**Manual record turntable: product brief**

**Who and why**
- For listeners who already own an amplifier with a phono input and change cartridges themselves.
- They want steady speed and full adjustment, and they place and lift the arm by hand.

**Size and mass**
- Fits a shelf space 500 mm wide, 400 mm deep (sockets included) and 170 mm high, with the arm parked.
- 13 kg at most, so that one person can lift it.

**Playing**
- 33 1/3, 45 and 78 rpm, within 0.1%, with no trimming by the owner.
- 33 1/3 rpm within 1 s.
- No drive part that the owner must replace.
- Tracking angle error of 2.5° at most, over groove radii from 146 to 58 mm.
- Tracking force from 0 to 35 mN with cartridges of 4 to 9 g.
- Adjustable compensation for the groove's inward pull.
- Arm height adjustable over 5 mm, by hand.
- Cueing lifts the stylus at least 6 mm clear of the record and lowers it in 1 to 3 s.

**Must fit**
- Records to IEC 60098: 300 mm, 7.24 mm hole.
- Cartridges with M2.5 screws 12.7 mm apart, on headshells with the standard 8 mm four-pin bayonet plug.
- Phono plugs, and a separate ground lead.
- 115 and 230 V mains, detachable lead with an IEC C13 connector.

**Environment**
- Living room, on shelves that are neither level nor free of vibration.
- 0.5 W at most in standby.

**Business**
- 3,000 a year.
- Factory cost up to €320, for a shop price near €900.

**Who makes it**
- We are a mid-sized audio maker with a machine shop, assembly and test. Regular suppliers cover woodwork, castings, forgings, extrusions, sheet metal, presswork, plastics, rubber, glass, springs, electronics and finishing.

**Design reasoning**

**What the brief really loads**

Little here is heavily stressed. The hard cases are small errors: a platter that wobbles, an arm that rubs, hum in a signal of a few millivolts. The main bearing carries the platter and the motor's magnetic pull, together about 100 N by estimate.

**Turning the platter without a belt or idler**

A belt or a rubber idler would reach all three speeds, but both are parts that the owner replaces. So the motor sits on the platter's own spindle and turns at record speed.

Six flat coils lie on a circuit board under an eight-pole ferrite ring, with 1.5 mm between coil and magnet. A steel cup above and a steel plate below close the field. A second ring with 240 poles gives 120 periods a turn, or 67 Hz at 33 1/3 rpm, which the controller compares with a crystal. That is what removes the trimming.

The motor should give about 0.23 N m at the start. The platter's inertia is ½ × 1.94 kg × (0.1525 m)² = 0.023 kg m², or about 0.025 with the rotor. Record speed is 3.49 rad/s, so the start takes 3.49 × 0.025 / 0.23 = 0.4 s.

**Platter and bearing**

The platter is 305 mm across and 19 mm thick, milled from acetal plate. Aluminium of the same size would add 1.8 kg and take the product to the limit of its mass allowance.

A brass bush is pressed into the platter and sits on a taper of the spindle, 2° to a side. The platter lifts off for transport, and its weight drives it. If the bush starts to slip round, friction no longer holds it up and it wedges: 20 N / sin 2° = 570 N. At a friction of 0.1 and a mean radius of 6.4 mm that holds 0.37 N m, more than the motor gives. The spindle's taper runs on 2 mm below the bush, so that the bush can sink until it wedges.

The hardened spindle runs in two bought sintered bushes that span 39 mm, with 0.02 mm of play. The rim can then tilt by 0.02 / 39 × 152.5 = 0.08 mm. Its domed end stands on a greased acetal pad.

**Where the arm stands**

A straight arm of 248 mm would be simplest, but even at its best position it errs by about 10° at both ends of the record. With the head offset by 22° and the stylus reaching 17 mm past the spindle, the error is zero at radii of 71 and 115 mm. It is largest at 146 mm, at 2.0°.

The standard headshell is straight, so the offset has to be in the tube: a J with one bend of 36.5°.

The pivot is 231 mm from the spindle and 92 mm behind it. Beside the spindle, the parked stylus would stand 240 mm forward of it. Here it stands 148 mm forward, inside the platter's own radius, and the arm adds nothing to the depth. The knob takes the free front left corner.

**Letting the arm move freely**

A single-point bearing is cheap, but the J carries its head 62 mm to one side, and the arm would roll with every change of headshell. A gimbal with four 3 × 7 × 3 mm ball bearings keeps the azimuth as set. Its level axis is square to the headshell, not to the tube, so the cartridge rises without leaning.

The signal wires go down the upright axis through a hollow pivot screw, where swinging only twists them.

**Setting force, bias and height**

The 111 g counterweight follows a groove with 10 mm lead. One turn changes the force by 111 × 10 × cos 36.5° / 230 = 3.9 g, so 40 marks on a slipping ring read 0.1 g each. A dial stretches a very light spring against the groove's pull.

For height, a sliding post with a clamp would drop when loosened. A ring on a 2 mm thread raises the arm 6 mm in three turns and holds it while the owner turns the lock.

**Cueing**

A cam lifts a piston 1.95 mm. Its curved bar first takes up 0.8 mm of clearance under the tube, then raises it 1.15 mm. The bar acts 25.4 mm from the level axis and the stylus is 230 mm from it, so the stylus rises 10.4 mm over the mat, or 8.6 mm over a 1.8 mm record. Silicone fluid round the piston slows the descent.

**Plinth, feet and mains**

The plinth is 450 × 336 × 69 mm. As a pocketed block it weighs about 4.8 kg in MDF; in aluminium it would be about 17 kg. A moulded or cast housing of this size needs a large tool, paid for by only 3,000 a year. The cost aim settles it: four glued boards, routed from both sides and lacquered.

Rubber in each foot is there to filter shelf vibration, and turning a foot levels the plinth. A toroidal transformer with two primaries and a selector serves both voltages. The phono sockets sit in their own folded steel box, clear of the mains earth.

**How the pieces are made**

- Arm base, deck, frame, gimbal, block, lift bar, headshell and height ring are die-cast. They need draft and even walls; only holes, seats and threads are machined.
- Spindle, hub, housing, carrier, stub and weight are turned, with the surfaces that must run true cut in one chucking where possible.
- Covers and motor plate are laser-cut, which needs no tool. Mat, foot pads and lift pad are cut on a simple rule die.
- Knob, bezel, bias dial and foot shells are moulded, with walls near 2 mm. The arm rest and its clip are moulded too.
- Bearings, sintered bushes, magnets, coils, transformer, switches, sockets, headshell connector and cartridge are bought.

**Order of assembly**

1. Inserts, transformer, speed switch and knob go into the plinth.
2. The motor is built as one unit and screwed in from below.
3. Rear panel, phono box, arm base and height ring follow.
4. The arm is built on its deck. The wires are pulled down the axis before the weight's stub closes the block.
5. Turning the height ring draws the arm in. The wires are soldered, then cover and feet go on.
6. Platter, mat, counterweight and headshell come last, then the settings and the electrical tests.

**Check against the brief**

- Size: met. 450 mm wide, 349 mm deep over the sockets, 154 mm high with the arm fully raised.
- Mass: met, about 11 kg.
- Speed within 0.1%: to be tested, with the controller's firmware.
- Start in 1 s: to be tested; 0.4 s worked.
- No drive part to replace: not shown. There is no belt or idler, but the acetal pad wears under the bearing's 100 N, and the tacho ring runs only 1 mm above the board. The pad's wear over the product's life must be worked out before release, then confirmed by a running test.
- Tracking error: met, 2.0° at the worst radius. The arm reaches in to about 41 mm before its stop.
- Tracking force: to be tested. The estimated balance gives 40 mN even with a 3 g cartridge, but with nothing to spare there.
- Bias: adjustable, with eight marks for 0.5 to 4 g; to be tested.
- Arm height: met, 6 mm.
- Cueing: lift met, 8.6 mm. Descent to be tested; about 1.5 s estimated.
- Interfaces: met. The record pin is 7.15 mm, and both mains voltages are served.
- Levelling and vibration: the feet adjust by hand; the filtering is to be tested.
- Standby: to be tested, with the controller's firmware. Left running with the knob at stop, the electronics would take an estimated 0.45 to 0.75 W, mostly above the 0.5 W allowed. So the motor board, whose circuit isn't in the model yet, must shut down at stop to all but the reading of the knob, and the transformer is specified to lose 0.3 W at most without load, which leaves the board 0.2 W. The mains switch gives zero.
- Cost: not costed. Parts, tools and labour have to be priced against the €320 before release. The MDF plinth, untooled sheet parts and standard bearings serve it.

Two trade-offs remain. Scatter in the tapers lets the platter settle by up to about 0.55 mm, which leaves roughly 2 mm over the plinth. The bearing's 0.02 mm of play keeps the rim steady but depends on careful sizing of the bushes.

design.py (build123d, millimetres) builds the pieces and their assembly, and ends with product, the parts list, where each made piece names the folder of its shop programs. Its other words: bodies: what moves as one, the first standing still; joins: how the copies of a body hold; joints: a tree, each at 0 in the pose drawn; stops: copies that meet at the end of a range; couples: gears, screws, belts and cables; followers: pushed along until they touch; springs: their two ends; cables: drawn only; order: each copy with the way it comes from, and how far; show: about six seconds of the product at work; limbs: a latch, tab or flap that bends as part of its piece; yearly: how many are made in a year; spec: the ratings, loads, sizes and flows of such a product. Part 1 of 3:

FILE: design.py
"""Manual direct-drive record turntable with a gimballed J tonearm."""
from math import atan2, cos, degrees, hypot, radians, sin, tan

from build123d import *


# Plinth and feet
WIDTH, DEPTH, HEIGHT, EDGE_R = 450, 336, 69, 2
FOOT_H, FOOT_D, PAD_D, PAD_T, FOOT_FLOOR = 20, 68, 60, 1, 2.5
TOP = FOOT_H + HEIGHT
FEET = [(x, y) for x in (-170, 170) for y in (-116, 116)]
INSERT_PILOT, INSERT_HOLE, STUD_Z = 8.5, 28, 13
BAY_H, CHANNEL_H, BAY_R = 44.5, 40, 10.5  # pockets from below
CEILING = FOOT_H + BAY_H
BAY, SIDE_BAY, NOTCH, SIGNAL_BAY = (-22, 0, 240, 270), (128, -24, 110, 142), (-34, 150, 140, 80), (133, 135, 46, 130)  # centre x, y, length, width
CHANNELS = [(-155, -144, 82, 22), (-125, -135, 22, 40)]  # for the switch's wires
COVER_L, COVER_W, COVER_T, REBATE_PLAY = 426, 312, 1, 0.5
COVER_SCREWS = [(x, y) for x in (-200, 200) for y in (-80, 0, 140)] + [(-156, 0), (115, 58), (115, -110), (-65, -146), (20, -146), (-130, 146), (62, 146)]
COVER_EARTH = (20, 125)
PILOT, SCREW_CLEAR = 2.5, 3.8  # for the 3.5 screws
PANEL_L, PANEL_H, PANEL_T, PANEL_Z = 182, 54, 1.5, 47  # rear panel and its fittings
PANEL_SCREWS = [(x, y) for x in (-82, 82) for y in (-14, 16)]
FITTING_Y, INLET_X, ROCKER_X, SELECTOR_X, EARTH_X = -3, 44, 6, -29, -59
INLET_CUT, ROCKER_CUT, SELECTOR_CUT = (28, 32), (19.2, 12.9), (13, 20)
INLET_SCREWS = [(INLET_X + x, FITTING_Y) for x in (-18, 18)]
SELECTOR_SCREWS = [(SELECTOR_X, FITTING_Y + y) for y in (-14, 14)]
TRANSFORMER_AT, TOROID_D, TOROID_H, CUSHION_T, TOROID_PILOT = (-45, 113), 60, 33, 1.5, 3
TOROID_Z = CEILING - CUSHION_T - TOROID_H
BOX_W, BOX_L, BOX_T, BOX_SIDE, BOX_BACK, BOX_EARS, EAR_TOP = 44, 88, 1, 36, 40.5, 82, 4  # the screen round the phono sockets
BOX_SCREWS, PHONOS, GROUND_AT = [(-35, -22), (35, -22)], [(-9, -27), (9, -27)], (0, -12)  # across, and down from its roof
PHONO_BUSH, PHONO_WASHER, GROMMET_X, GROMMET_D = 10, 1, 13, 6

# Speed knob
KNOB_AT, KNOB_D, KNOB_H, KNOB_POINTS, BEZEL_D, BEZEL_H = (-181, -136), 39, 10, -120, 52, 4
BEZEL_SEAT, BEZEL_SINK, BEZEL_FLOOR, SWITCH_HOLE, BEZEL_SCREW_R = 45, 7, 2.5, 20, 15
BEZEL_SCREWS = [(-BEZEL_SCREW_R, 0), (BEZEL_SCREW_R, 0)]

# Platter
SPINDLE_AT = (-58, 0)
PLATTER_D, PLATTER_T, PLATTER_Z, BEVEL_H, BEVEL_ANGLE, MAT_D, MAT_T = 305, 19, 91.5, 2.5, 30, 296, 3
PIN_D, MAT_HOLE = 7.15, 7.3  # for the 7.24 hole of a record, IEC 60098
BUSH_D, BUSH_FLANGE, BUSH_FLANGE_D, TAPER_D, TAPER_ANGLE, SPINDLE_HOLE = 24, 2, 34, 13.5, 2, 50
TAPER_RUN = 2  # the spindle's taper runs on below the bush, which sinks until it wedges
KNURL_FROM, KNURL_W, KNURL_DEPTH = 2, 6, 0.2  # a straight knurl on the bush, next to its flange, drives the platter
SPINDLE_Z, SPINDLE_L, SPINDLE_D, JOURNAL_D, DOME_R, HUB_GRIP = 29.5, 100, 14, 10, 160, 0.035  # the dome presses its pad with 20 MPa
SLEEVE_Z, SLEEVE_L, SLEEVE_D, LOWER_SLEEVE_D = 31, 10, 14, 13  # sintered bushes, ISO 2795
SLEEVE_GRIP, JOURNAL_PLAY = 0.03, 0.02  # the pressing mandrel sizes their bores
HUB_Z, HUB_FLANGE, HUB_H, HUB_D, HUB_RECESS = 56.5, 5, 26.5, 27, 15
HOUSING_Z, HOUSING_H, HOUSING_D, HOUSING_FLANGE, THRUST_D, THRUST_T = 23, 47, 20, 3, 9.7, 3
CUP_R, CUP_H, CUP_T, CUP_CORNER = 76.5, 13, 1.5, 4.5
MAGNET_D, MAGNET_BORE, MAGNET_T, COIL_T = 120, 60, 10, 4  # 0.23 N m at the start, with 0.56 A
TACHO_R, TACHO_W, TACHO_H, TACHO_GAP, TACHO_POLES = CUP_R - CUP_T, 4, 10, 1, 240  # 67 Hz at 33 1/3
POST_H, BOARD_T, FILM_T, PLATE_T = 18.5, 1.6, 0.5, 3
BOARD_Z = CEILING - POST_H - BOARD_T
PLATE_Z = BOARD_Z - FILM_T - PLATE_T
BOARD_FROM, BOARD_TO, BOARD_W, POST_BORE, POST_THREAD, POST_PITCH, POST_HOLE, WASHER_T = -80, 138, 160, 4, 7, 0.75, 7.3, 0.8
POSTS, PLATE_WINDOW = [(x, y) for x in (-60, 60, 128) for y in (-60, 60)], (100, 0, 52, 96)
COILS, COIL_PAD_R, COIL_PAD_Y, HALL_R = 6, 51, 4, 35.5
SUPPLY_PLUG, SWITCH_PLUG = (100, BOARD_W / 2 - 6), (100, 6 - BOARD_W / 2)
HUB_SCREW_R, HOUSING_SCREW_R, FILM_HOLE = 19, 13.5, 32

# Tonearm geometry
MOUNTING, ARM_BEARING, EFFECTIVE, OFFSET, BEND, BEND_R, ARM_Z, SWING = 231, 23.5, 248, 22, 36.5, 55, 126.5, 43
PIVOT_AT = (SPINDLE_AT[0] + MOUNTING * cos(radians(ARM_BEARING)), SPINDLE_AT[1] + MOUNTING * sin(radians(ARM_BEARING)))
CORNER = EFFECTIVE * sin(radians(OFFSET)) / sin(radians(BEND))  # pivot to the corner of the J
REACH = EFFECTIVE * sin(radians(BEND - OFFSET)) / sin(radians(BEND))  # corner to stylus
TUBE_D, TUBE_WALL, TUBE_START, CONNECTOR_L, COLLAR_LIP, SOCKET_SCREW, TUBE_SCREW = 9, 0.8, 8, 14, 5, 5, 15
SHELL_L, SHELL_TOP, SHELL_T, SHELL_REAR_W, SHELL_FRONT_W, SHELL_WALL, PLUG_NECK = 51, 5.5, 2.2, 14, 19, 4, 6.5
SHELL_HOLES, SLOT_Y, SLOT_SINK, FINGER_Y, FINGER_W = [(-8, 6.8), (-17, 6.8), (-26, 6.8), (-33.5, 3)], -41, 1, -30, 4.4
CARTRIDGE_X, STYLUS_Z = (-6.35, 6.35), -13  # half-inch cartridge mount, M2.5
LEAD_PINS = [(x, z) for x in (-1.5, 1.5) for z in (-1.5, 1.5)]
TUBE_TANGENT = BEND_R * tan(radians(BEND / 2))
TUBE_LONG, TUBE_SHORT = CORNER - TUBE_START - TUBE_TANGENT, REACH - SHELL_L - CONNECTOR_L - TUBE_TANGENT

# Height ring
WELL_D, WELL_DEPTH, WIRE_HOLE, WIRE_SHIFT, SLIP_T = 80, 11.5, 16, -6, 1
BASE_Z, BASE_R, BASE_STEP, BASE_T, BASE_BOSS, BASE_SCREW_R = TOP - WELL_DEPTH + SLIP_T, 31.5, 2.8, 5.5, 8.5, 19
RING_D, RING_TOP_D, RING_H, RING_CONE, RING_LAND, RING_LIP = 92, 78, 21, 11.3, 1, 2.5
DIMPLES, DIMPLE_R, DIMPLE_DEPTH, RING_TICKS = 18, 10, 1.45, 20
THREAD_D, THREAD_PITCH, THREAD_PLAY, RISE = 72, 2, 0.08, 6  # 6H/6g, greased: the ring is cut so much over, the carrier so much under
CARRIER_H, CARRIER_T, LOCK_R, LOCK_ANGLE, LOCK_Z = 17.5, 3.5, 27, 150, 4
DECK_Z = BASE_Z + BASE_T + CARRIER_H

# Arm deck, cue lift, rest and anti-skate
SKEW, DECK_H, DECK_HOLLOW, PEDESTAL_H, DECK_RIB_H = -8, 5.5, 4, 10.5, 8
DECK_SCREWS = [(-7, 11.3), (7, 11.3), (0, -29)]
CAM_Y, CAM_D, CAM_FROM, CAM_TO, CAM_FLAT, PISTON_X, LEVER_X, LEVER_L, LEVER_D, LEVER_LEAN = -20.5, 6, -28, 29.5, 9, -24, 25.5, 24, 3, 45
BAR_R, BAR_ANGLE = hypot(PISTON_X, CAM_Y), degrees(atan2(CAM_Y, PISTON_X)) + SKEW
BAR_FROM, BAR_TO, BAR_Z, BAR_T, BAR_PAD_T, PEG_ANGLE, TOWER_H, TOWER_BORE = -195, -96, 15, 3.7, 1, 15, 14.3, 10.5  # the bar ends short of the parked arm
PISTON_D, PISTON_FOOT, GUIDE_FROM, BAR_LOBE, CAM_LOW, CAM_HIGH = 5, 8.8, 7.4, 5.5, 0.9, 2.85
PISTON_Z = CAM_D / 2 + CAM_LOW
REST_Y, REST_BOSS, REST_T, REST_DROP, CLIP_AT, CLIP_T, CLIP_SWING, CLIP_TAIL = -52, 9.5, 4.4, 9, (7.2, -4.5), 2.4, 65, -55
HOOK_T, HOOK_END = 1.6, 180  # the hook passes 32 degrees over centre, and snaps 0.45 over the tube
CLIP_PIVOT, CLIP_TAIL_W = 4.4, 3
DIAL_X, DIAL_D, DIAL_H, DIAL_SWING, WAVE_GAP = 39, 23, 5.4, 55, 0.6
DIAL_TICKS = [DIAL_SWING, *range(34, -DIAL_SWING, -12)]  # off; then the bias for 0.5 to 4 g
CRANK_R, SKATE_R, SKATE_ANGLE, SKATE_Z, SKATE_PIN_D, SKATE_NECK = 9, 9.5, -50, 2.1, 3, 1.5
DIAL_STOP_R, DIAL_STOP_D, DIAL_FLOOR = 7.7, 3, 3.4

# Gimbal and counterweight
FRAME_T, FRAME_H, FRAME_FOOT, FRAME_SCREWS, NUT_T = 6, 41, 5, (-8.5, -20), 2
GIMBAL_H, GIMBAL_W, TRUNNION, BEARING_D, BEARING_SEAT, BEARING_W, PIVOT_L = 14, 20, 14.5, 7, 7.02, 3, 7.5
STOP_X, STOP_L, STOP_W, STOP_T, BUFFER_AT, BUFFER_D, BUFFER_H = 0.1, 23.5, 4.5, 4.3, (-22, 8), 5, 1.5  # the inward stop
NOSE, TAIL, STUB_SEAT, STUB_D, STUB_L, WIRE_EXIT, WIRE_BORE = 27, 17.5, 7, 10, 42, 5, 1.6
LEAD, GROOVE_W, GROOVE_DEPTH, GROOVE_FROM = 10, 2.2, 1, 7  # a turn is about 4 g; 0 to 4 g with cartridges of 3 to 10 g
WEIGHT_Y, WEIGHT_D, WEIGHT_L, SCALE_T, SCALE_TICKS, WEIGHT_PIN = 27, 33, 26, 4.5, 40, 8
SCALE_RING_Z, WEIGHT_RING_Z, WEIGHT_RECESS, PITCH_UP = 2.3, 12.5, 10, 14


def polar(r, angle):
    return r * cos(radians(angle)), r * sin(radians(angle))


def three(r):
    return [polar(r, a) for a in (0, 120, 240)]


def turned(*points):
    """A solid of revolution about z from (radius, height) points."""
    with BuildPart() as p:
        with BuildSketch(Plane.XZ):
            Polygon(*points, align=None)
        revolve()
    return p.part


def ring(outside, inside, height, z=0):
    return turned((inside / 2, z), (outside / 2, z), (outside / 2, z + height), (inside / 2, z + height))


def peg(d, z0, z1, draft=1):
    """A round boss or core, d across at z0, that narrows toward z1."""
    return turned((0, z0), (d / 2, z0), (d / 2 - abs(z1 - z0) * tan(radians(draft)), z1), (0, z1))


def rounded(solid, z, radius):
    """The solid with its circular edges at height z rounded."""
    with BuildPart() as p:
        add(solid)
        fillet(p.edges().filter_by(GeomType.CIRCLE).filter_by_position(Axis.Z, z - 0.01, z + 0.01), radius)
    return p.part


def boss(d, z0, z1):
    """A boss with crowned ends, which draws sideways out of a die."""
    return turned((0, z0), (2, z0), (d / 2, z0 + 0.15), (d / 2, z1 - 0.15), (2, z1), (0, z1))


def bearing_seat(z):
    """The cone that the drill leaves touches only the outer race."""
    return turned((0, z - BEARING_W - 2.1), (BEARING_SEAT / 2, z - BEARING_W), (BEARING_SEAT / 2, z), (0, z))


def band(r0, r1, a0, a1):
    """A sector of a ring."""
    with BuildSketch() as s:
        Circle(r1)
        Circle(r0, mode=CUT)
        Polygon((0, 0), *[polar(2 * r1, a0 + (a1 - a0) * k / 3) for k in range(4)], align=None, mode=Mode.INTERSECT)
    return s.sketch


def d_shape(d, flat):
    with BuildSketch() as s:
        Circle(d / 2)
        split(bisect_by=Plane.YZ.offset(flat), keep=Keep.BOTTOM)
    return s.sketch


def splines(d):
    with BuildSketch() as s:
        Polygon(*[polar(d / 2 - 0.3 * (k % 2), 10 * k) for k in range(36)], align=None)
    return s.sketch


ON = (Align.CENTER, Align.CENTER, Align.MIN)
CUT = Mode.SUBTRACT


# ---- Plinth, feet and knob

def make_plinth():
    with BuildPart() as p:
        Box(WIDTH, DEPTH, HEIGHT, align=ON)
        fillet(p.edges(), EDGE_R)
        rebate = (0, 0, COVER_L + 2 * REBATE_PLAY, COVER_W + 2 * REBATE_PLAY)
        for pockets, depth in (([rebate], COVER_T), ([BAY, SIDE_BAY, NOTCH, SIGNAL_BAY], BAY_H), (CHANNELS, CHANNEL_H)):
            for x, y, length, width in pockets:
                with BuildSketch():
                    with Locations((x, y)):
                        RectangleRounded(length, width, BAY_R)
                extrude(amount=depth, mode=CUT)
        from_below = [(FEET, INSERT_PILOT, INSERT_HOLE), (COVER_SCREWS, PILOT, 18), (motor_screws(), PILOT, BAY_H + 18),
                      ([TRANSFORMER_AT], TOROID_PILOT, BAY_H + 18)]
        for places, d, depth in from_below:
            with Locations(*places):
                Cylinder(d / 2, depth, align=ON, mode=CUT)
        with Locations((0, 0, HEIGHT)):
            for places, d, depth in plinth_top_holes():
                with Locations(*places):
                    Hole(d / 2, depth)
        with Locations(*[Pos(0, 0, -FOOT_H) * place for place in rear_screws()]):
            Hole(PILOT / 2, 17)
    return p.part


def motor_screws():
    return [(SPINDLE_AT[0] + x, SPINDLE_AT[1] + y) for x, y in POSTS]


def rear_screws():
    return [PANEL * Pos(*place) for place in PANEL_SCREWS] + [on_box(place, 0) for place in BOX_SCREWS]


def plinth_top_holes():
    """Places, diameter and depth."""
    return [([SPINDLE_AT], SPINDLE_HOLE, 26), ([KNOB_AT], BEZEL_SEAT, BEZEL_SINK), ([KNOB_AT], SWITCH_HOLE, 33),
            ([PIVOT_AT], WELL_D, WELL_DEPTH), ([(PIVOT_AT[0] + WIRE_SHIFT, PIVOT_AT[1])], WIRE_HOLE, 26),
            ([(KNOB_AT[0] + x, KNOB_AT[1] + y) for x, y in BEZEL_SCREWS], PILOT, 26),
            ([(PIVOT_AT[0] + x, PIVOT_AT[1] + y) for x, y in three(BASE_SCREW_R)], PILOT, 26)]


def make_bottom_cover():
    with BuildPart() as p:
        with BuildSketch():
            RectangleRounded(COVER_L, COVER_W, BAY_R)
            for x, _, length, _ in (NOTCH, SIGNAL_BAY):
                with Locations((x, 0)):
                    Rectangle(length - 2 * REBATE_PLAY, DEPTH / 2, align=(Align.CENTER, Align.MIN))
            for places, d in ((FEET, 12), (COVER_SCREWS, SCREW_CLEAR), ([COVER_EARTH], 4.5)):
                with Locations(*places):
                    Circle(d / 2, mode=CUT)
        extrude(amount=COVER_T)
    return p.part


def make_rear_panel():
    with BuildPart() as p:
        with BuildSketch():
            RectangleRounded(PANEL_L, PANEL_H, 3)
            for x, size in ((INLET_X, INLET_CUT), (ROCKER_X, ROCKER_CUT), (SELECTOR_X, SELECTOR_CUT)):
                with Locations((x, FITTING_Y)):
                    Rectangle(*size, mode=CUT)
            for places, d in ((PANEL_SCREWS, SCREW_CLEAR), (INLET_SCREWS + SELECTOR_SCREWS, 3.4), ([(EARTH_X, FITTING_Y)], 4.5)):
                with Locations(*places):
                    Circle(d / 2, mode=CUT)
        extrude(amount=PANEL_T)
    return p.part


def folded(left, right, drops):
    """The section of a roof with a flange down each side; left and right are the inner faces."""
    with BuildSketch() as s:
        Polygon((left, -drops[0]), (left, 0), (right, 0), (right, -drops[1]), (right + BOX_T, -drops[1]), (right + BOX_T, BOX_T),
                (left - BOX_T, BOX_T), (left - BOX_T, -drops[0]), align=None)
        fillet(s.vertices().group_by(Axis.Y)[-1], 2 * BOX_T)
        fillet(s.vertices().filter_by_position(Axis.Y, -0.01, 0.01), BOX_T)
    return s.sketch


def box_back():
    """The outer face of the phono box, with its ears."""
    with BuildSketch() as s:
        with Locations((0, -(EAR_TOP + BOX_BACK) / 2)):
            RectangleRounded(BOX_EARS, BOX_BACK - EAR_TOP, 2)
        for places, d in ((BOX_SCREWS, SCREW_CLEAR), (PHONOS, PHONO_BUSH + 0.3), ([GROUND_AT], 4.5)):
            with Locations(*places):
                Circle(d / 2, mode=CUT)
    return s.sketch


def make_phono_box():  # on the signal's ground, clear of the mains earth
    inner = BOX_W / 2 - BOX_T
    with BuildPart() as p:
        extrude(Plane.XZ.offset(2 * BOX_T) * folded(-inner, inner, (BOX_SIDE, BOX_SIDE)), BOX_L - 4 * BOX_T, dir=(0, -1, 0))
        extrude(Plane.YZ * folded(-BOX_L, 0, (BOX_SIDE, EAR_TOP)), inner - 2 * BOX_T, both=True)
        extrude(Plane.XZ * box_back(), BOX_T, dir=(0, 1, 0))
        with Locations(GROMMET_AT):
            Hole(GROMMET_D / 2)
    return p.part


def make_foot_shell():
    r = FOOT_D / 2
    with BuildPart() as p:
        add(turned((0, 0), (r - 0.2, 0), (r, 10.5), (r - 2.3, 10.5), (r - 2.6, FOOT_FLOOR), (0, FOOT_FLOOR)))
        fillet([e for e in p.edges().filter_by(GeomType.CIRCLE) if e.radius > r - 1], 0.6)
    return p.part


def make_foot_pad():
    return peg(PAD_D, 0, PAD_T, 0)


def make_isolator():
    """A bell of 50 Shore rubber that sinks 1.3 of its 2.5 under the plinth."""
    floor = PAD_T + FOOT_FLOOR
    with BuildPart() as p:
        add(turned((0, 7), (8, 7), (10, 9), (22, 9), (22.5, floor), (31.3, floor), (30.8, 17.5), (14, 17.5), (12, FOOT_H), (0, FOOT_H)))
        fillet(p.edges().filter_by(GeomType.CIRCLE).filter_by_position(Axis.Z, 5, 18), 1)
        add(Pos(0, 0, STUD_Z) * Rot(180, 0, 0) * make_foot_stud(), mode=CUT)
    return p.part


def make_bezel():
    r, well, floor = BEZEL_D / 2, KNOB_D / 2 + 0.6, BEZEL_FLOOR - BEZEL_SINK
    with BuildPart() as p:
        add(turned((0, -BEZEL_SINK), (BEZEL_SEAT / 2 - 0.6, -BEZEL_SINK), (BEZEL_SEAT / 2 - 0.45, 0), (r, 0), (r - 0.1, BEZEL_H),
                   (r - 1, BEZEL_H), (well, 2), (well - 0.15, floor), (0, floor)))
        fillet(p.edges().filter_by_position(Axis.Z, floor - 0.01, floor + 0.01), 0.8)
        with Locations((0, 0, floor)):
            Hole(3.6)
            with Locations(*BEZEL_SCREWS):
                CounterSinkHole(SCREW_CLEAR / 2, 3.5, counter_sink_angle=90)
            with Locations((0, 6.5)):  # for the switch's locating tab
                Hole(1.1)
    return p.part


def make_knob():
    r = KNOB_D / 2
    with BuildPart() as p:
        add(peg(KNOB_D, 0, KNOB_H, 5))
        fillet(p.edges().sort_by(Axis.Z)[-1], 1)
        roof = KNOB_H - 2.2
        add(rounded(turned((4.3, 0), (r - 2.2, 0), (r - 2.9, roof), (4.45, roof)), roof, 0.6), mode=CUT)  # inside
        extrude(splines(5.95), roof, taper=0.55, mode=CUT)  # 0.2 tight at the top on a 6 mm slotted shaft with 18 teeth
        with BuildSketch(Plane.XZ):  # pointer
            Polygon((r - 11, KNOB_H - 0.4), (r - 1.6, KNOB_H - 0.4), (r - 0.8, 3), (r, 3), (r, KNOB_H), (r - 11, KNOB_H), align=None)
        extrude(amount=0.5, both=True, mode=CUT)
    return p.part


# ---- Platter and motor

def make_platter():
    r = PLATTER_D / 2
    return turned((BUSH_D / 2, 0), (r, 0), (r, PLATTER_T - BEVEL_H), (r - BEVEL_H / tan(radians(BEVEL_ANGLE)), PLATTER_T), (BUSH_D / 2, PLATTER_T))


def make_mat():
    return ring(MAT_D, MAT_HOLE, MAT_T)


def taper_r(length):
    return TAPER_D / 2 - length * tan(radians(TAPER_ANGLE))


def make_platter_bush():  # the plain end goes in first and centres the platter, then the knurl bites
    r, flange, h = BUSH_D / 2 + 0.05, BUSH_FLANGE_D / 2, PLATTER_T + BUSH_FLANGE
    return turned((taper_r(0), 0), (flange, 0), (flange, BUSH_FLANGE), (r, BUSH_FLANGE), (r, h - 1), (r - 0.4, h), (taper_r(h), h))

def make_spindle():
    journal, seat = (JOURNAL_D - JOURNAL_PLAY) / 2, (JOURNAL_D + HUB_GRIP) / 2
    hub, taper, top = HUB_Z - SPINDLE_Z, PLATTER_Z - BUSH_FLANGE - SPINDLE_Z, PLATTER_Z + PLATTER_T - 0.5 - SPINDLE_Z
    with BuildPart() as p:
        with BuildSketch(Plane.XZ):
            with BuildLine():
                dome = RadiusArc((0, 0), (4, DOME_R - (DOME_R ** 2 - 4 ** 2) ** 0.5), -DOME_R)
                Polyline(dome @ 1, (journal, 1), (journal, hub + HUB_RECESS - 0.5), (seat, hub + HUB_RECESS), (seat, hub + HUB_H),
                         (SPINDLE_D / 2, hub + HUB_H), (SPINDLE_D / 2, taper - TAPER_RUN - 1), (taper_r(-TAPER_RUN), taper - TAPER_RUN),
                         (taper_r(top - taper), top), (PIN_D / 2, top), (PIN_D / 2, SPINDLE_L - 4), (0.7, SPINDLE_L), (0, SPINDLE_L), (0, 0))
            make_face()
        revolve()
    return p.part

def make_rotor_hub():  # its flange centres the magnet's ground bore, and its bell reaches down over the bearing
    r, bore, bell, pilot = HUB_D / 2 - 0.03, JOURNAL_D / 2, HOUSING_D / 2 + 1, MAGNET_BORE / 2 - 0.025
    with BuildPart() as p:
        add(turned((bell, 0), (pilot - 0.5, 0), (pilot, 0.5), (pilot, HUB_FLANGE), (r, HUB_FLANGE), (r, HUB_H - 0.5), (r - 0.5, HUB_H),
                   (bore, HUB_H), (bore, HUB_RECESS), (bell, HUB_RECESS)))
        with Locations(*three(HUB_SCREW_R)):
            Hole(1.5)
    return p.part


def cup_form(radius, top, corner):
    with BuildPart() as p:
        add(peg(2 * radius, CUP_T - CUP_H, top, 0))
        fillet(p.edges().sort_by(Axis.Z)[-1], corner)
    return p.part


def make_rotor_cup():
    with BuildPart() as p:
        add(cup_form(CUP_R, CUP_T, CUP_CORNER + CUP_T))
        add(cup_form(CUP_R - CUP_T, 0, CUP_CORNER), mode=CUT)
        Hole(HUB_D / 2 + 0.05)
        with Locations(*three(HUB_SCREW_R)):
            Hole(1.7)
    return p.part


def make_bearing_housing():
    r, seat, floor = HOUSING_D / 2, PLATE_Z - HOUSING_Z, SPINDLE_Z - THRUST_T - HOUSING_Z
    low, upper, lower, well = SLEEVE_Z - HOUSING_Z, SLEEVE_D / 2, LOWER_SLEEVE_D / 2, JOURNAL_D / 2 + 0.2
    with BuildPart() as p:
        add(turned((0, 0), (r - 0.5, 0), (r, 0.5), (r, seat - HOUSING_FLANGE), (17.5, seat - HOUSING_FLANGE), (17.5, seat), (r, seat), (r, HOUSING_H),
                   (upper + 0.3, HOUSING_H), (upper, HOUSING_H - 0.8), (upper, HOUSING_H - SLEEVE_L), (lower + 0.15, HOUSING_H - SLEEVE_L),
                   (lower + 0.15, low + SLEEVE_L + 1), (lower, low + SLEEVE_L), (lower, low), (well, low), (well, floor), (0, floor)))
        with Locations(*three(HOUSING_SCREW_R)):
            Hole(1.7)
    return p.part


def make_thrust_pad():  # greased; it drops out through the sleeves
    return peg(THRUST_D, 0, THRUST_T, 0)


def motor_outline(hole, post_hole=POST_HOLE):
    with BuildSketch() as s:
        with Locations(((BOARD_FROM + BOARD_TO) / 2, 0)):
            RectangleRounded(BOARD_TO - BOARD_FROM, BOARD_W, 4)
        Circle(hole / 2, mode=CUT)
        with Locations(*POSTS):
            Circle(post_hole / 2, mode=CUT)
    return s.sketch


def make_motor_plate():  # closes the magnet's field
    with BuildPart() as p:
        with BuildSketch():
            add(motor_outline(HOUSING_D + 0.3, POST_THREAD))
            with Locations(PLATE_WINDOW[:2]):
                RectangleRounded(*PLATE_WINDOW[2:], 4, mode=CUT)
        extrude(amount=PLATE_T)
        with Locations(*three(HOUSING_SCREW_R)):
            Hole(1.5)
    return p.part


def make_insulating_film():
    return extrude(motor_outline(FILM_HOLE), FILM_T)


def make_motor_board():
    return extrude(motor_outline(HOUSING_D + 1), BOARD_T)


def make_motor_post():  # screwed into the plate, it holds board and film on it
    bore, r, end = POST_BORE / 2, POST_THREAD / 2, 0.2 - BOARD_T - FILM_T - PLATE_T
    return turned((bore, end), (r - 0.5, end), (r, end + 0.5), (r, -BOARD_T), (r - 0.5, -BOARD_T), (r - 0.5, 0), (5, 0), (5, POST_H), (bore, POST_H))


# ---- Arm base

def make_slip_plate():
    with BuildPart() as p:
        add(ring(WELL_D - 1, WIRE_HOLE, SLIP_T))
        with Locations(*three(BASE_SCREW_R)):
            Hole(2.25)
    return p.part


def make_arm_base(cast=False):  # its flange traps the height ring's lip
    with BuildPart() as p:
        add(turned((WIRE_HOLE / 2, 0), (BASE_R, 0), (BASE_R + 0.05, BASE_STEP), (BASE_R + 3, BASE_STEP), (BASE_R + 2.95, BASE_T), (WIRE_HOLE / 2 + 0.2, BASE_T)))
        add(rounded(turned((10.5, 0), (28.5, 0), (28.35, 2.5), (10.65, 2.5)), 2.5, 1), mode=CUT)
        with Locations(*three(BASE_SCREW_R), polar(LOCK_R, LOCK_ANGLE)):
            add(peg(8, 3, 0, 2))
        with Locations(polar(LOCK_R, LOCK_ANGLE)):
            add(peg(8, BASE_T, BASE_BOSS))
            add(peg(3, 0, BASE_BOSS, 1.5), mode=CUT)
            if cast:
                return p.part
            Hole(2)
        with Locations(*[(x, y, BASE_T) for x, y in three(BASE_SCREW_R)]):
            CounterSinkHole(SCREW_CLEAR / 2, 3.5, counter_sink_angle=90)
    return p.part


def make_height_ring():
    r, top, thread = RING_D / 2, RING_TOP_D / 2, THREAD_D / 2
    slope = degrees(atan2(r - top, RING_H - RING_CONE - RING_LAND))
    out, up = polar(DIMPLE_R - DIMPLE_DEPTH, slope)
    with BuildPart() as p:
        add(turned((BASE_R + 0.15, 0), (top - 0.3, 0), (top, RING_CONE + 3.5), (top + 2, RING_CONE + 3.5), (r - 2.5, RING_CONE), (r, RING_CONE),
                   (r, RING_CONE + RING_LAND), (top, RING_H), (thread, RING_H), (thread, RING_LIP + 3.5), (thread + 0.2, RING_LIP + 3.5),
                   (thread + 0.2, RING_LIP), (BASE_R + 0.15, RING_LIP)))
        fillet(p.edges().filter_by_position(Axis.Z, RING_CONE + 3.49, RING_CONE + 3.51), 0.8)
        with PolarLocations(0, DIMPLES, start_angle=1):
            with Locations(((r + top) / 2 + out, 0, (RING_CONE + RING_LAND + RING_H) / 2 + up)):
                Sphere(DIMPLE_R, mode=CUT)
        with BuildSketch(Plane.XY.offset(RING_H)):  # a tick for each 0.1 of height
            with PolarLocations(top - 0.5, RING_TICKS):
                Rectangle(2, 0.6)
        extrude(amount=-0.3, mode=CUT)
    return p.part


def make_carrier():
    r, crest = THREAD_D / 2, (THREAD_D - THREAD_PLAY) / 2
    with BuildPart() as p:
        add(turned((r - 3.5, 0), (r - 1.3, 0), (crest, 1.3), (crest, CARRIER_H - 5), (r - 1.4, CARRIER_H - 5), (r - 1.4, CARRIER_H - 1.8), (r + 1.3, CARRIER_H - 1.8),
                   (r + 1.3, CARRIER_H - 0.8), (r + 0.5, CARRIER_H), (0, CARRIER_H), (0, CARRIER_H - CARRIER_T), (r - 3.5, CARRIER_H - CARRIER_T)))
        for places, d in carrier_holes():
            with Locations(*places):
                Hole(d / 2)
    return p.part


def carrier_holes():
    return [(DECK_SCREWS, 3.2), ([(0, 0)], 4), ([polar(LOCK_R, LOCK_ANGLE)], 5.5)]


def deck_hollow():
    """The room under the arm deck, for the cue cam, its piston and the anti-skate spring."""
    skewed = Plane.XY.rotated((0, 0, SKEW))
    with BuildPart() as p:
        with BuildSketch(skewed):
            with Locations(((CAM_FROM + CAM_TO) / 2, CAM_Y)):
                Rectangle(CAM_TO - CAM_FROM + 0.6, CAM_D + 0.35)
        extrude(amount=CAM_D + 0.1, taper=1.5)
        fillet(p.edges().group_by(Axis.Z)[-1].sort_by(SortBy.LENGTH)[-2:], CAM_D / 2)
        add(turned((0, 0), (15, 0), (14.8, 6.3), (12, 6.3), (11.9, 8.8), (0, 8.8)))
        with BuildSketch(Plane.XY.offset(DECK_HOLLOW)):  # floor and cheeks of the frame's slot
            Rectangle(26, 9, align=(Align.MAX, Align.CENTER))
        extrude(amount=6, taper=-2, mode=CUT)
        add(peg(13.8, PEDESTAL_H, DECK_HOLLOW, 2), mode=CUT)
        with BuildSketch(skewed):
            Polygon((0, -10.5), (DIAL_X, -8), (DIAL_X, 8), (0, 10.5), align=None)
        with BuildSketch():
            with Locations((-19, 0)):
                Rectangle(14, 6.6)
        for face in list(p.pending_faces):
            extrude(face, DECK_HOLLOW, taper=2)
        with BuildSketch():
            Polygon((-5, -29), (-3, REST_Y + 5), (3, REST_Y + 5), (5, -29), align=None)
        extrude(p.pending_faces[-1], DECK_RIB_H - 1.7, taper=2)
        with Locations(skewed):
            with Locations((DIAL_X, 0)):
                add(peg(21, 0, DECK_HOLLOW, 2))
            with Locations((PISTON_X, CAM_Y)):
                add(peg(PISTON_FOOT + 1.2, 0, TOWER_BORE))
                add(peg(PISTON_D + 2.4, TOWER_BORE, GUIDE_FROM, 2), mode=CUT)
        with BuildSketch(Plane.YZ):  # the rest's bracket rises clear of the height ring
            Polygon((-37, 0), (-46, 3), (-60, 3), (-60, 0), align=None)
        extrude(p.pending_faces[-1], 9, both=True)
        with Locations(*DECK_SCREWS):
            add(peg(6.4, PEDESTAL_H, 0, 2), mode=CUT)
    return p.part


def make_arm_deck(cast=False):
    skewed = Plane.XY.rotated((0, 0, SKEW))
    piston, guide = polar(BAR_R, BAR_ANGLE), polar(BAR_R, BAR_ANGLE + PEG_ANGLE)
    with BuildPart() as p:
        with BuildSketch(skewed):  # cam tunnel
            with Locations(((CAM_FROM + CAM_TO) / 2, CAM_Y)):
                Rectangle(CAM_TO - CAM_FROM + 4, 9.6)
        extrude(amount=7.6, taper=1.5)
        fillet(p.edges().group_by(Axis.Z)[-1].sort_by(SortBy.LENGTH)[-2:], 4)
        add(turned((0, 0), (16.5, 0), (16.3, DECK_RIB_H), (13.5, DECK_RIB_H), (13.4, PEDESTAL_H), (0, PEDESTAL_H)))
        with BuildSketch(skewed):  # outrigger
            Polygon((-14, -18), (14, -18), (14, -11.2), (DIAL_X, -9.5), (DIAL_X, 9.5), (0, 12), align=None)
        extrude(amount=DECK_H, taper=1.5)
        with BuildSketch():  # bracket of the rest
            Polygon((-8.5, -12), (-4.3, REST_Y), (4.3, REST_Y), (8.5, -12), align=None)
        extrude(amount=DECK_RIB_H, taper=1.5)
        for angle, length, width in ((180, 28, 10), (LOCK_ANGLE, 36, 6)):  # seat of the frame; bracket of the lock
            with BuildSketch(Plane.XY.rotated((0, 0, angle))):
                Rectangle(length, width, align=(Align.MIN, Align.CENTER))
            extrude(amount=DECK_RIB_H, taper=1)
        dial = polar(DIAL_X, SKEW)
        bosses = [(dial, 24, DECK_H), ((0, REST_Y), 10, REST_BOSS), (polar(LOCK_R, LOCK_ANGLE), 11, REST_BOSS), (piston, 13, TOWER_H),
                  (guide, 7, TOWER_H), (polar(BAR_R, BAR_ANGLE + 0.7 * PEG_ANGLE), 7.4, TOWER_H)]
        for place, d, height in bosses:
            with Locations(place):
                add(peg(d, 0, height))
        with Locations(skewed * Pos(DIAL_X, DIAL_STOP_R)):  # the dial's stop
            add(peg(DIAL_STOP_D, DECK_H, DECK_H + 2.5, 0))
        with Locations(skewed * Pos(DIAL_X - DIAL_D / 2 - 2.5, 0, DECK_H)):  # the dial's index
            Box(2.5, 1, 0.5, align=ON)
        add(deck_hollow(), mode=CUT)
        with BuildSketch(Plane.XY.offset(DECK_H)):  # the frame's slot
            Rectangle(29, FRAME_T + 0.2, align=(Align.MAX, Align.CENTER))
        extrude(amount=FRAME_FOOT, taper=-1, mode=CUT)
        add(peg(10.6, PEDESTAL_H, DECK_H), mode=CUT)
        with BuildSketch(Plane.YZ.rotated((0, 0, SKEW)).offset(LEVER_X)):  # the lever's gate; its slopes are the stops
            apex = CAM_D / 2 - LEVER_D / 2 / sin(radians(LEVER_LEAN))
            rise, run = polar(12, LEVER_LEAN)
            Polygon((CAM_Y, apex), (CAM_Y + run, apex + rise), (CAM_Y - run, apex + rise), align=None)
        extrude(amount=LEVER_D / 2 + 0.15, both=True, mode=CUT)
        with BuildSketch(Plane.XY.offset(DECK_HOLLOW)):  # the anti-skate pin swings 0.8 clear of this slot's walls
            with BuildLine(mode=Mode.PRIVATE) as arc:
                CenterArc((0, 0), SKATE_R, SKATE_ANGLE - BEND - SWING - 1, SWING + 1)
            SlotArc(arc.line.edge(), SKATE_PIN_D + 1.6)
        extrude(amount=PEDESTAL_H, mode=CUT)
        for place, d in (((0, 0), 7.6), (dial, 6.2)):
            with Locations(place):
                Hole(d / 2)
        with Locations((0, REST_Y), polar(LOCK_R, LOCK_ANGLE)):
            add(peg(3.6, REST_BOSS, 0), mode=CUT)
        if cast:
            return p.part
        for place, d, depth in deck_drillings():
            with Locations(place):
                Cylinder(d / 2, depth, align=ON, mode=CUT)
        with Locations(Rot(0, 0, LOCK_ANGLE) * Pos(LOCK_R, 0, LOCK_Z) * Rot(0, 90, 0)):
            Cylinder(1.5, 10, align=ON, mode=CUT)
    return p.part


def deck_drillings():
    """Place, diameter and depth from below."""
    return [(polar(BAR_R, BAR_ANGLE), PISTON_D, TOWER_H), (polar(BAR_R, BAR_ANGLE + PEG_ANGLE), 3.2, TOWER_H), ((0, REST_Y), 4, REST_BOSS),
            (polar(LOCK_R, LOCK_ANGLE), 5.1, REST_BOSS), *[((x, 0), 3.4, DECK_H) for x in FRAME_SCREWS], *[(place, 2.4, 6.3) for place in DECK_SCREWS]]


# ---- Cue lift, rest and anti-skate

def make_cue_cam():  # the wide flat lets the piston down; the narrow one, just past the corner, holds it up
    length = CAM_TO - CAM_FROM
    with BuildPart() as p:
        Cylinder(CAM_D / 2, length, align=ON)
        chamfer(p.edges().filter_by(GeomType.CIRCLE), 0.3)
        with Locations((0, CAM_LOW)):
            Box(CAM_D, CAM_D, CAM_FLAT, align=(Align.CENTER, Align.MIN, Align.MIN), mode=CUT)
        with BuildSketch(Plane.XZ):
            with Locations((CAM_HIGH + 5, 0)):
                SlotCenterToCenter(2 * CAM_FLAT, 10, rotation=90)
        extrude(amount=CAM_D / 2, both=True, mode=CUT)
        with Locations(Pos(0, 0, LEVER_X - CAM_FROM) * Rot(0, 0, -LEVER_LEAN) * ALONG_Y):
            Hole(LEVER_D / 2)
    return p.part


def make_cue_lever():
    with BuildPart() as p:
        add(turned((0, -2.5), (1.1, -2.5), (LEVER_D / 2, -2.1), (LEVER_D / 2, LEVER_L - 10), (2.5, LEVER_L - 8.5), (2.5, LEVER_L), (0, LEVER_L)))
        fillet(p.edges().sort_by(Axis.Z)[-1], 1.5)
    return p.part


def make_lift_piston():  # runs in silicone fluid of 300000 cSt, which lets the stylus down in 1.5 s
    r, foot, top = PISTON_D / 2 - 0.02, PISTON_FOOT / 2, BAR_Z + BAR_T - 0.6 - PISTON_Z
    return turned((0, 0), (foot, 0), (foot, 1), (r, 1), (r, top - 0.3), (r - 0.2, top), (0, top))


def make_lift_spring():
    return ring(PISTON_FOOT, PISTON_FOOT - 0.9, TOWER_BORE - PISTON_Z - 1)


def make_lift_bar(cast=False):
    with BuildPart() as p:
        with BuildSketch():
            add(band(BAR_R - 2, BAR_R + 2, BAR_FROM, BAR_TO))
        extrude(amount=BAR_T, taper=1)
        with Locations(polar(BAR_R, BAR_ANGLE + PEG_ANGLE)):  # keeps the bar from turning
            add(peg(3, 0, -8, 0.5))
        with Locations(BAR_HUB):  # a set screw clamps it on the piston, and sets the lift's height
            add(peg(8, 0, BAR_T))
            with Locations((BAR_LOBE - 2.5, 0)):
                add(peg(5, 0, BAR_T))
            add(peg(PISTON_D - 0.3, BAR_T, 0, 2), mode=CUT)
            if cast:
                return p.part
            Hole(PISTON_D / 2)
            with Locations(Pos(0, 0, BAR_T / 2) * Rot(0, 90, 0)):
                Cylinder(1, BAR_LOBE, align=ON, mode=CUT)
    return p.part


def make_lift_pad():
    return extrude(band(BAR_R - 1.7, BAR_R + 1.7, BAR_FROM + 1, BAR_TO - 1), BAR_PAD_T)


def make_rest_post():
    h = ARM_Z - REST_DROP - DECK_Z - REST_BOSS
    return turned((0, -6), (1.7, -6), (1.98, -5.6), (1.98, 0), (3, 0), (3, h), (2.05, h), (2.05, h - 4.5), (0, h - 4.5))


def make_arm_rest():
    r = TUBE_D / 2
    with BuildPart() as p:
        with BuildSketch():
            add(band(r, r + 3, -135, 0))
            Polygon((r, 0), (r + 3, 0), (r + 3, 12), (r + 1.6, 12), align=None)
            Polygon((-3.2, -REST_DROP), (4.2, -REST_DROP), (6, -5), (-3.2, -5), align=None)
            with Locations(CLIP_AT):
                Circle(3.2)
        extrude(amount=REST_T / 2, both=True)
        with Locations(Pos(0, -REST_DROP) * Rot(90, 0, 0)):
            add(peg(4, 0, 4, 0))
        with Locations(CLIP_AT):  # the clip turns on this boss, and the screw seats on its end
            add(peg(CLIP_PIVOT, -REST_T / 2, -REST_T / 2 - CLIP_T - WAVE_GAP, 0))
            Hole(0.9)
        with Locations(Pos(*CLIP_AT, -REST_T / 2 - CLIP_T / 2) * Rot(0, 0, CLIP_TAIL - CLIP_SWING) * Pos(5, -CLIP_TAIL_W / 2)):  # the clip's stop
            Box(2, 3.5, CLIP_T, align=(Align.CENTER, Align.MAX, Align.CENTER))
    return p.part


def make_rest_clip():
    r = TUBE_D / 2
    with BuildPart() as p:
        with BuildSketch():
            add(band(r, r + HOOK_T, -30, HOOK_END))
            with Locations(polar(r + HOOK_T / 2, HOOK_END)):
                Circle(HOOK_T / 2)
            Polygon((r + 0.8, -4), (r + 4.6, -4), (r + 4.2, 10.5), (r + 2.8, 10.5), (r + 0.8, 1), align=None)
            with Locations(Pos(*CLIP_AT) * Rot(0, 0, CLIP_TAIL)):
                Rectangle(6, CLIP_TAIL_W, align=(Align.MIN, Align.CENTER))
                Circle(3.7)
                Circle(CLIP_PIVOT / 2 + 0.15, mode=CUT)
        extrude(amount=CLIP_T)
    return p.part


def make_skate_dial():
    r = DIAL_D / 2
    with BuildPart() as p:
        add(peg(DIAL_D, 0, DIAL_H))
        chamfer(p.edges().sort_by(Axis.Z)[-1], 0.8)
        add(rounded(turned((5, 0), (r - 1.8, 0), (r - 1.9, DIAL_H - 1.8), (5.15, DIAL_H - 1.8)), DIAL_H - 1.8, 0.5), mode=CUT)  # inside
        with BuildSketch(Plane.XY.offset(0.6)):  # two ribs meet the stop
            for side in (-1, 1):
                with Locations(Rot(0, 0, 90 + side * DIAL_SWING) * Pos(7.2, side * (DIAL_STOP_D + 1.55) / 2)):
                    Rectangle(6, 1.5)
        extrude(amount=3, taper=-1)
        extrude(d_shape(6, 2), 1.9, mode=CUT)
        add(peg(6.5, DIAL_H, DIAL_FLOOR), mode=CUT)
        Hole(1.2)
        with PolarLocations(r + 0.05, 48):
            add(peg(1.1, DIAL_H, 0.8, 2), mode=CUT)
        with BuildSketch(Plane.XY.offset(DIAL_H)):
            with Locations(*[Rot(0, 0, -turn) * Pos(3 - r, 0) for turn in DIAL_TICKS]):
                Rectangle(2.5, 0.5)
        extrude(amount=-0.3, mode=CUT)
    return p.part


def make_skate_crank():
    neck = DECK_H + WAVE_GAP - DECK_HOLLOW
    with BuildPart() as p:
        with BuildSketch():
            Circle(6)
            Polygon((-4, 0), (0.8, 0), (0.8, CRANK_R + 0.8), (-1.5, CRANK_R + 0.8), align=None)
        extrude(amount=-1.1)
        add(peg(5.9, 0, neck - 0.1, 0))
        extrude(d_shape(5.9, 1.95), neck + 1.9)
        Hole(0.9)
        with Locations((0, CRANK_R)):
            add(peg(SKATE_NECK, -1.1, -3.7, 0))
        with Locations((0, CRANK_R, -3.7)):  # a toe keeps the spring's hook on
            for length, height in ((0.8, 3.7), (2, 0.9)):
                Box(length, 1, height, align=(Align.MIN, Align.CENTER, Align.MIN))
    return p.part


def make_skate_spring():
    return ring(2.1, 1.74, (SKATE_TO - SKATE_FROM).length)

# ---- Gimbal, arm and counterweight

def make_arm_frame(cast=False):
    with BuildPart() as p:
        with BuildSketch(Plane.XZ) as s:
            Polygon((-26, 0), (-3, 0), (-3, FRAME_FOOT - 0.3), (-19.5, FRAME_FOOT - 0.3), (-15.5, FRAME_H - 6), (-3, FRAME_H - 5),
                    (-3, FRAME_H - 0.3), (-20.5, FRAME_H - 0.3), align=None)
            fillet([v for v in s.vertices() if v.X < -5 and v.Y > 10], 4.5)
            fillet([v for v in s.vertices() if v.X < -5 and 1 < v.Y < 10], 1.5)
        extrude(amount=FRAME_T / 2, taper=1)
        mirror(about=Plane.XZ)
        add(boss(10, 0, FRAME_FOOT))
        add(boss(10, ARM_Z + GIMBAL_H + 0.5 - DECK_Z - DECK_H, FRAME_H))
        if cast:
            return p.part
        with Locations((0, 0, FRAME_H)):
            CounterBoreHole(2, 3.6, NUT_T)
        with Locations(*[(x, 0) for x in FRAME_SCREWS]):
            Cylinder(1.5, 6.5, align=ON, mode=CUT)
    return p.part

def make_gimbal_ring(cast=False):
    with BuildPart() as p:
        with BuildSketch(Plane.XZ):
            add(barrel_outline(GIMBAL_W - 0.5, 7.5, GIMBAL_H - 1, 3))
            add(barrel_outline(TRUNNION + 1.7, 5.8, 9.7, 1.5), mode=CUT)
        extrude(amount=FRAME_T / 2, both=True, taper=1)
        for width, length in ((STOP_W, STOP_L), (SKATE_R, SKATE_R + 1)):  # the finger that meets the buffer, and the seat of the pin
            with BuildSketch(Plane.XZ):
                with Locations((STOP_X, 0.3 - GIMBAL_H)):
                    Rectangle(width, STOP_T, align=Align.MIN)
            extrude(amount=length, taper=1)
        upright, level = [Rot(0, a, 0) for a in (0, 180)], [Rot(0, a, 0) for a in (90, -90)]
        with Locations(*upright):
            add(boss(10, GIMBAL_H - 4.5, GIMBAL_H))
        with Locations(*level):
            add(boss(9, TRUNNION + 1, GIMBAL_W))
        if cast:
            return p.part
        with Locations(*upright):
            add(bearing_seat(GIMBAL_H), mode=CUT)
            add(peg(5, 0, GIMBAL_H, 0), mode=CUT)
        with Locations(*level):
            add(peg(4, TRUNNION, GIMBAL_W, 0), mode=CUT)
        with Locations((*polar(SKATE_R, SKATE_ANGLE), -GIMBAL_H)):  # for the anti-skate pin
            Cylinder(SKATE_PIN_D / 2, 8, align=ON, mode=CUT)
    return p.part


def barrel_outline(width, side, crown, corner):
    with BuildSketch() as s:
        with BuildLine():
            for k in (-1, 1):
                ThreePointArc((-width, k * side), (0, k * crown), (width, k * side))
                Line((k * width, -side), (k * width, side))
        make_face()
        fillet(s.vertices(), corner)
    return s.sketch


def make_pivot_block(cast=False):
    with BuildPart() as p:
        with Locations(ALONG_Y):
            add(turned((0, -NOSE), (3, -NOSE), (6, 0.2 - NOSE), (6.5, 1 - NOSE), (8, -11), (8, 10), (6, TAIL - 0.06), (3.5, TAIL), (0, TAIL)))
        with Locations(*TRUNNIONS):
            add(turned((0, 0), (6.5, 0), (6.5, TRUNNION - 4), (5, TRUNNION - 3), (5, TRUNNION - 0.15), (2, TRUNNION), (0, TRUNNION)))
        with Locations(polar(8.3, -BEND), polar(-8.3, -BEND)):  # cored from below
            add(peg(4.7, -9, 3.5, 3), mode=CUT)
        if cast:
            return p.part
        with Locations(*TRUNNIONS):  # bores
            add(bearing_seat(TRUNNION), mode=CUT)
        with Locations(ALONG_Y):
            add(turned((0, -NOSE), (TUBE_D / 2 + 0.05, -NOSE), (TUBE_D / 2 + 0.05, -TUBE_START), (0, 2.7 - TUBE_START)), mode=CUT)
            Hole(STUB_SEAT / 2)
        for place, diameter in ((FLIP, WIRE_EXIT), (TUBE_KEY, 2.5)):  # the wires' way down the upright axis, and the screw that keys the tube
            with Locations(place):
                Cylinder(diameter / 2, 10, align=ON, mode=CUT)
    return p.part


def make_pivot_screw():
    with BuildPart() as p:
        add(turned((0, -BEARING_W), (1.2, -BEARING_W), (1.49, 0.3 - BEARING_W), (1.49, 0), (2, 0), (2, PIVOT_L - 0.4), (1.6, PIVOT_L), (0, PIVOT_L)))
        with Locations((0, 0, PIVOT_L)):
            Box(5, 1, 2, mode=CUT)
    return p.part


def make_hollow_pivot():  # the lower one: the arm's wires hang through it, and twist over 50 mm
    with BuildPart() as p:
        add(make_pivot_screw())
        Hole(WIRE_BORE / 2)
    return p.part


def make_pivot_nut():
    with BuildPart() as p:
        add(turned((2, 0), (3.5, 0), (3.5, NUT_T - 0.2), (3.3, NUT_T), (2, NUT_T)))
        with Locations((0, 0, NUT_T)):
            Box(1, 8, 0.9, mode=CUT)
    return p.part


def make_arm_tube():
    with BuildPart() as p:
        with BuildLine() as path:
            straight = Line((0, -TUBE_START), (0, -TUBE_START - TUBE_LONG))
            bend = JernArc(straight @ 1, straight % 1, BEND_R, -BEND)
            Line(bend @ 1, bend @ 1 + (bend % 1) * TUBE_SHORT)
        with BuildSketch(Plane.XZ.offset(TUBE_START)):
            Circle(TUBE_D / 2)
            Circle(TUBE_D / 2 - TUBE_WALL, mode=CUT)
        sweep(path=path.wire())
        with Locations(SHELL_ON_ARM * Pos(0, CONNECTOR_L + SOCKET_SCREW, -TUBE_D)):
            Cylinder(1.1, TUBE_D, align=ON, mode=CUT)
        with Locations(TUBE_KEY):
            Cylinder(1.3, TUBE_D, align=ON, mode=CUT)
    return p.part


def finger_line(shift=0):
    return [(7, SHELL_TOP - 0.7 + shift), (17, SHELL_TOP + 4 + shift), (28, SHELL_TOP + 4 + shift)]


def make_headshell(cast=False):
    rear, front, under = SHELL_REAR_W / 2, SHELL_FRONT_W / 2, SHELL_TOP - SHELL_T
    with BuildPart() as p:
        with BuildSketch(Plane.XY.offset(SHELL_TOP)) as s:
            with BuildLine():
                nose = ThreePointArc((-front, 1 - SHELL_L), (0, -SHELL_L), (front, 1 - SHELL_L))
                Polyline(nose @ 1, (front, FINGER_Y + 2.5), (rear, FINGER_Y + 7), (rear, 0), (-rear, 0), (-rear, FINGER_Y + 5), (-front, FINGER_Y - 1), nose @ 0)
            make_face()
            fillet(s.vertices().sort_by(Axis.Y)[:2], 1)
        extrude(amount=-12, taper=1.5)
        with BuildSketch(Plane.YZ):  # swept cheeks
            with BuildLine():
                ThreePointArc((-SHELL_WALL, -6.5), (-9, -0.5), (-22, under))
                Polyline((-22, under), (-SHELL_L, under), (-SHELL_L, -6.5), (-SHELL_WALL, -6.5))
            make_face()
        extrude(amount=front, both=True, mode=CUT)
        with BuildSketch(Plane.XY.offset(under)):
            Polygon((1.8 - rear, -SHELL_WALL), (1.8 - rear, -23), (rear - 1.8, -23), (rear - 1.8, -SHELL_WALL), align=None)
        extrude(amount=-10, taper=-1.5, mode=CUT)
        with BuildSketch(Plane.XZ.offset(-FINGER_Y)):  # finger lift
            with BuildLine():
                upper, lower = ThreePointArc(finger_line(0.7)), ThreePointArc(finger_line(-1.4))
                Line(upper @ 0, lower @ 0)
                Line(upper @ 1, lower @ 1)
            make_face()
        extrude(amount=FINGER_W / 2, both=True)
        with BuildSketch(Plane.XY.offset(under)):
            for y, d in SHELL_HOLES:
                with Locations((0, y)):
                    Circle(d / 2)
            with Locations(*[(x, SLOT_Y) for x in CARTRIDGE_X]):
                SlotOverall(9.5, 2.9, rotation=90)
        extrude(amount=SHELL_T, taper=2, mode=CUT)
        with BuildSketch(Plane.XY.offset(SHELL_TOP)):
            with Locations(*[(x, SLOT_Y) for x in CARTRIDGE_X]):
                SlotOverall(11, 4.4, rotation=90)
        extrude(amount=-SLOT_SINK, taper=2, mode=CUT)
        if not cast:
            with Locations(ALONG_Y):
                Hole(PLUG_NECK / 2, SHELL_WALL + 0.5)
            with Locations((0, -SHELL_WALL / 2, -8)):  # a set screw clamps the plug, and sets the azimuth
                Cylinder(1, 8, align=ON, mode=CUT)
    return p.part


def make_weight_stub():
    r, root, seat = STUB_D / 2 - 0.03, STUB_D / 2 - GROOVE_DEPTH, STUB_SEAT / 2 - 0.03
    turn = Helix(LEAD, LEAD, root)
    with BuildSketch(Plane.XZ) as section:
        with Locations((root, 0)):
            Rectangle(2, GROOVE_W, align=(Align.MIN, Align.CENTER))
    groove = sweep(section.sketch, turn, is_frenet=True)
    with BuildPart() as p:
        add(turned((0, -8), (seat - 0.4, -8), (seat, -7.6), (seat, 0), (r, 0), (r, GROOVE_FROM - 2), (root - 0.2, GROOVE_FROM - 2), (root - 0.2, GROOVE_FROM + 2),
                   (r, GROOVE_FROM + 2), (r, STUB_L - 0.5), (r - 0.5, STUB_L), (0, STUB_L)))
        for z in range(GROOVE_FROM, STUB_L + 2, LEAD):
            add(Pos(0, 0, z) * groove, mode=CUT)
    return p.part


def make_counterweight():
    r, bore = WEIGHT_D / 2, STUB_D / 2
    with BuildPart() as p:
        add(turned((bore, 0), (7.9, 0), (7.9, SCALE_T), (r, SCALE_T), (r, WEIGHT_L - 1), (r - 1, WEIGHT_L), (11, WEIGHT_L),
                   (11, WEIGHT_L - WEIGHT_RECESS), (bore, WEIGHT_L - WEIGHT_RECESS)))
        add(ring(17, 14.1, 2, SCALE_RING_Z - 1), mode=CUT)  # recess, O-ring grooves and the pin's hole
        add(ring(12.5, 9, 2, WEIGHT_RING_Z - 1), mode=CUT)
        with Locations(Pos(0, 0, WEIGHT_PIN) * ALONG_Y):
            Cylinder(1, r, align=ON, mode=CUT)
    return p.part


def make_scale_ring():
    r, h = WEIGHT_D / 2, SCALE_T - 0.1
    with BuildPart() as p:
        add(turned((8.25, 0), (r - 0.6, 0), (r - 0.1, 0.5), (r, h), (r - 1.7, h), (r - 1.8, 1.8), (9.9, 1.8), (9.8, h), (8.12, h),
                   (8.17, SCALE_RING_Z + 0.8), (8.39, SCALE_RING_Z), (8.2, SCALE_RING_Z - 0.8)))  # the bore snaps over the O-ring
        with BuildSketch():
            with PolarLocations(r + 0.1, 80):
                Circle(0.45)
        extrude(amount=2.5, mode=CUT)
        with BuildSketch():
            for count, length in ((SCALE_TICKS, 2), (SCALE_TICKS // 5, 3.8)):
                with PolarLocations(8.8 + length / 2, count):
                    Rectangle(length, 0.45)
        extrude(amount=0.3, mode=CUT)
    return p.part


# ---- Bought parts

def make_screw(d, length, head, height, point=0.12):
    """Pan head with a cross recess; a tapping screw has a longer point."""
    with BuildPart() as p:
        add(turned((0, -length), (d * (0.1 if point > 0.5 else 0.38), -length), (d / 2, point * d - length), (d / 2, 0), (head / 2, 0),
                   (head / 2, height / 2), (head * 0.3, height), (0, height)))
        with Locations((0, 0, height)):
            Box(d, d / 5, height, mode=CUT)
            Box(d / 5, d, height, mode=CUT)
    return p.part
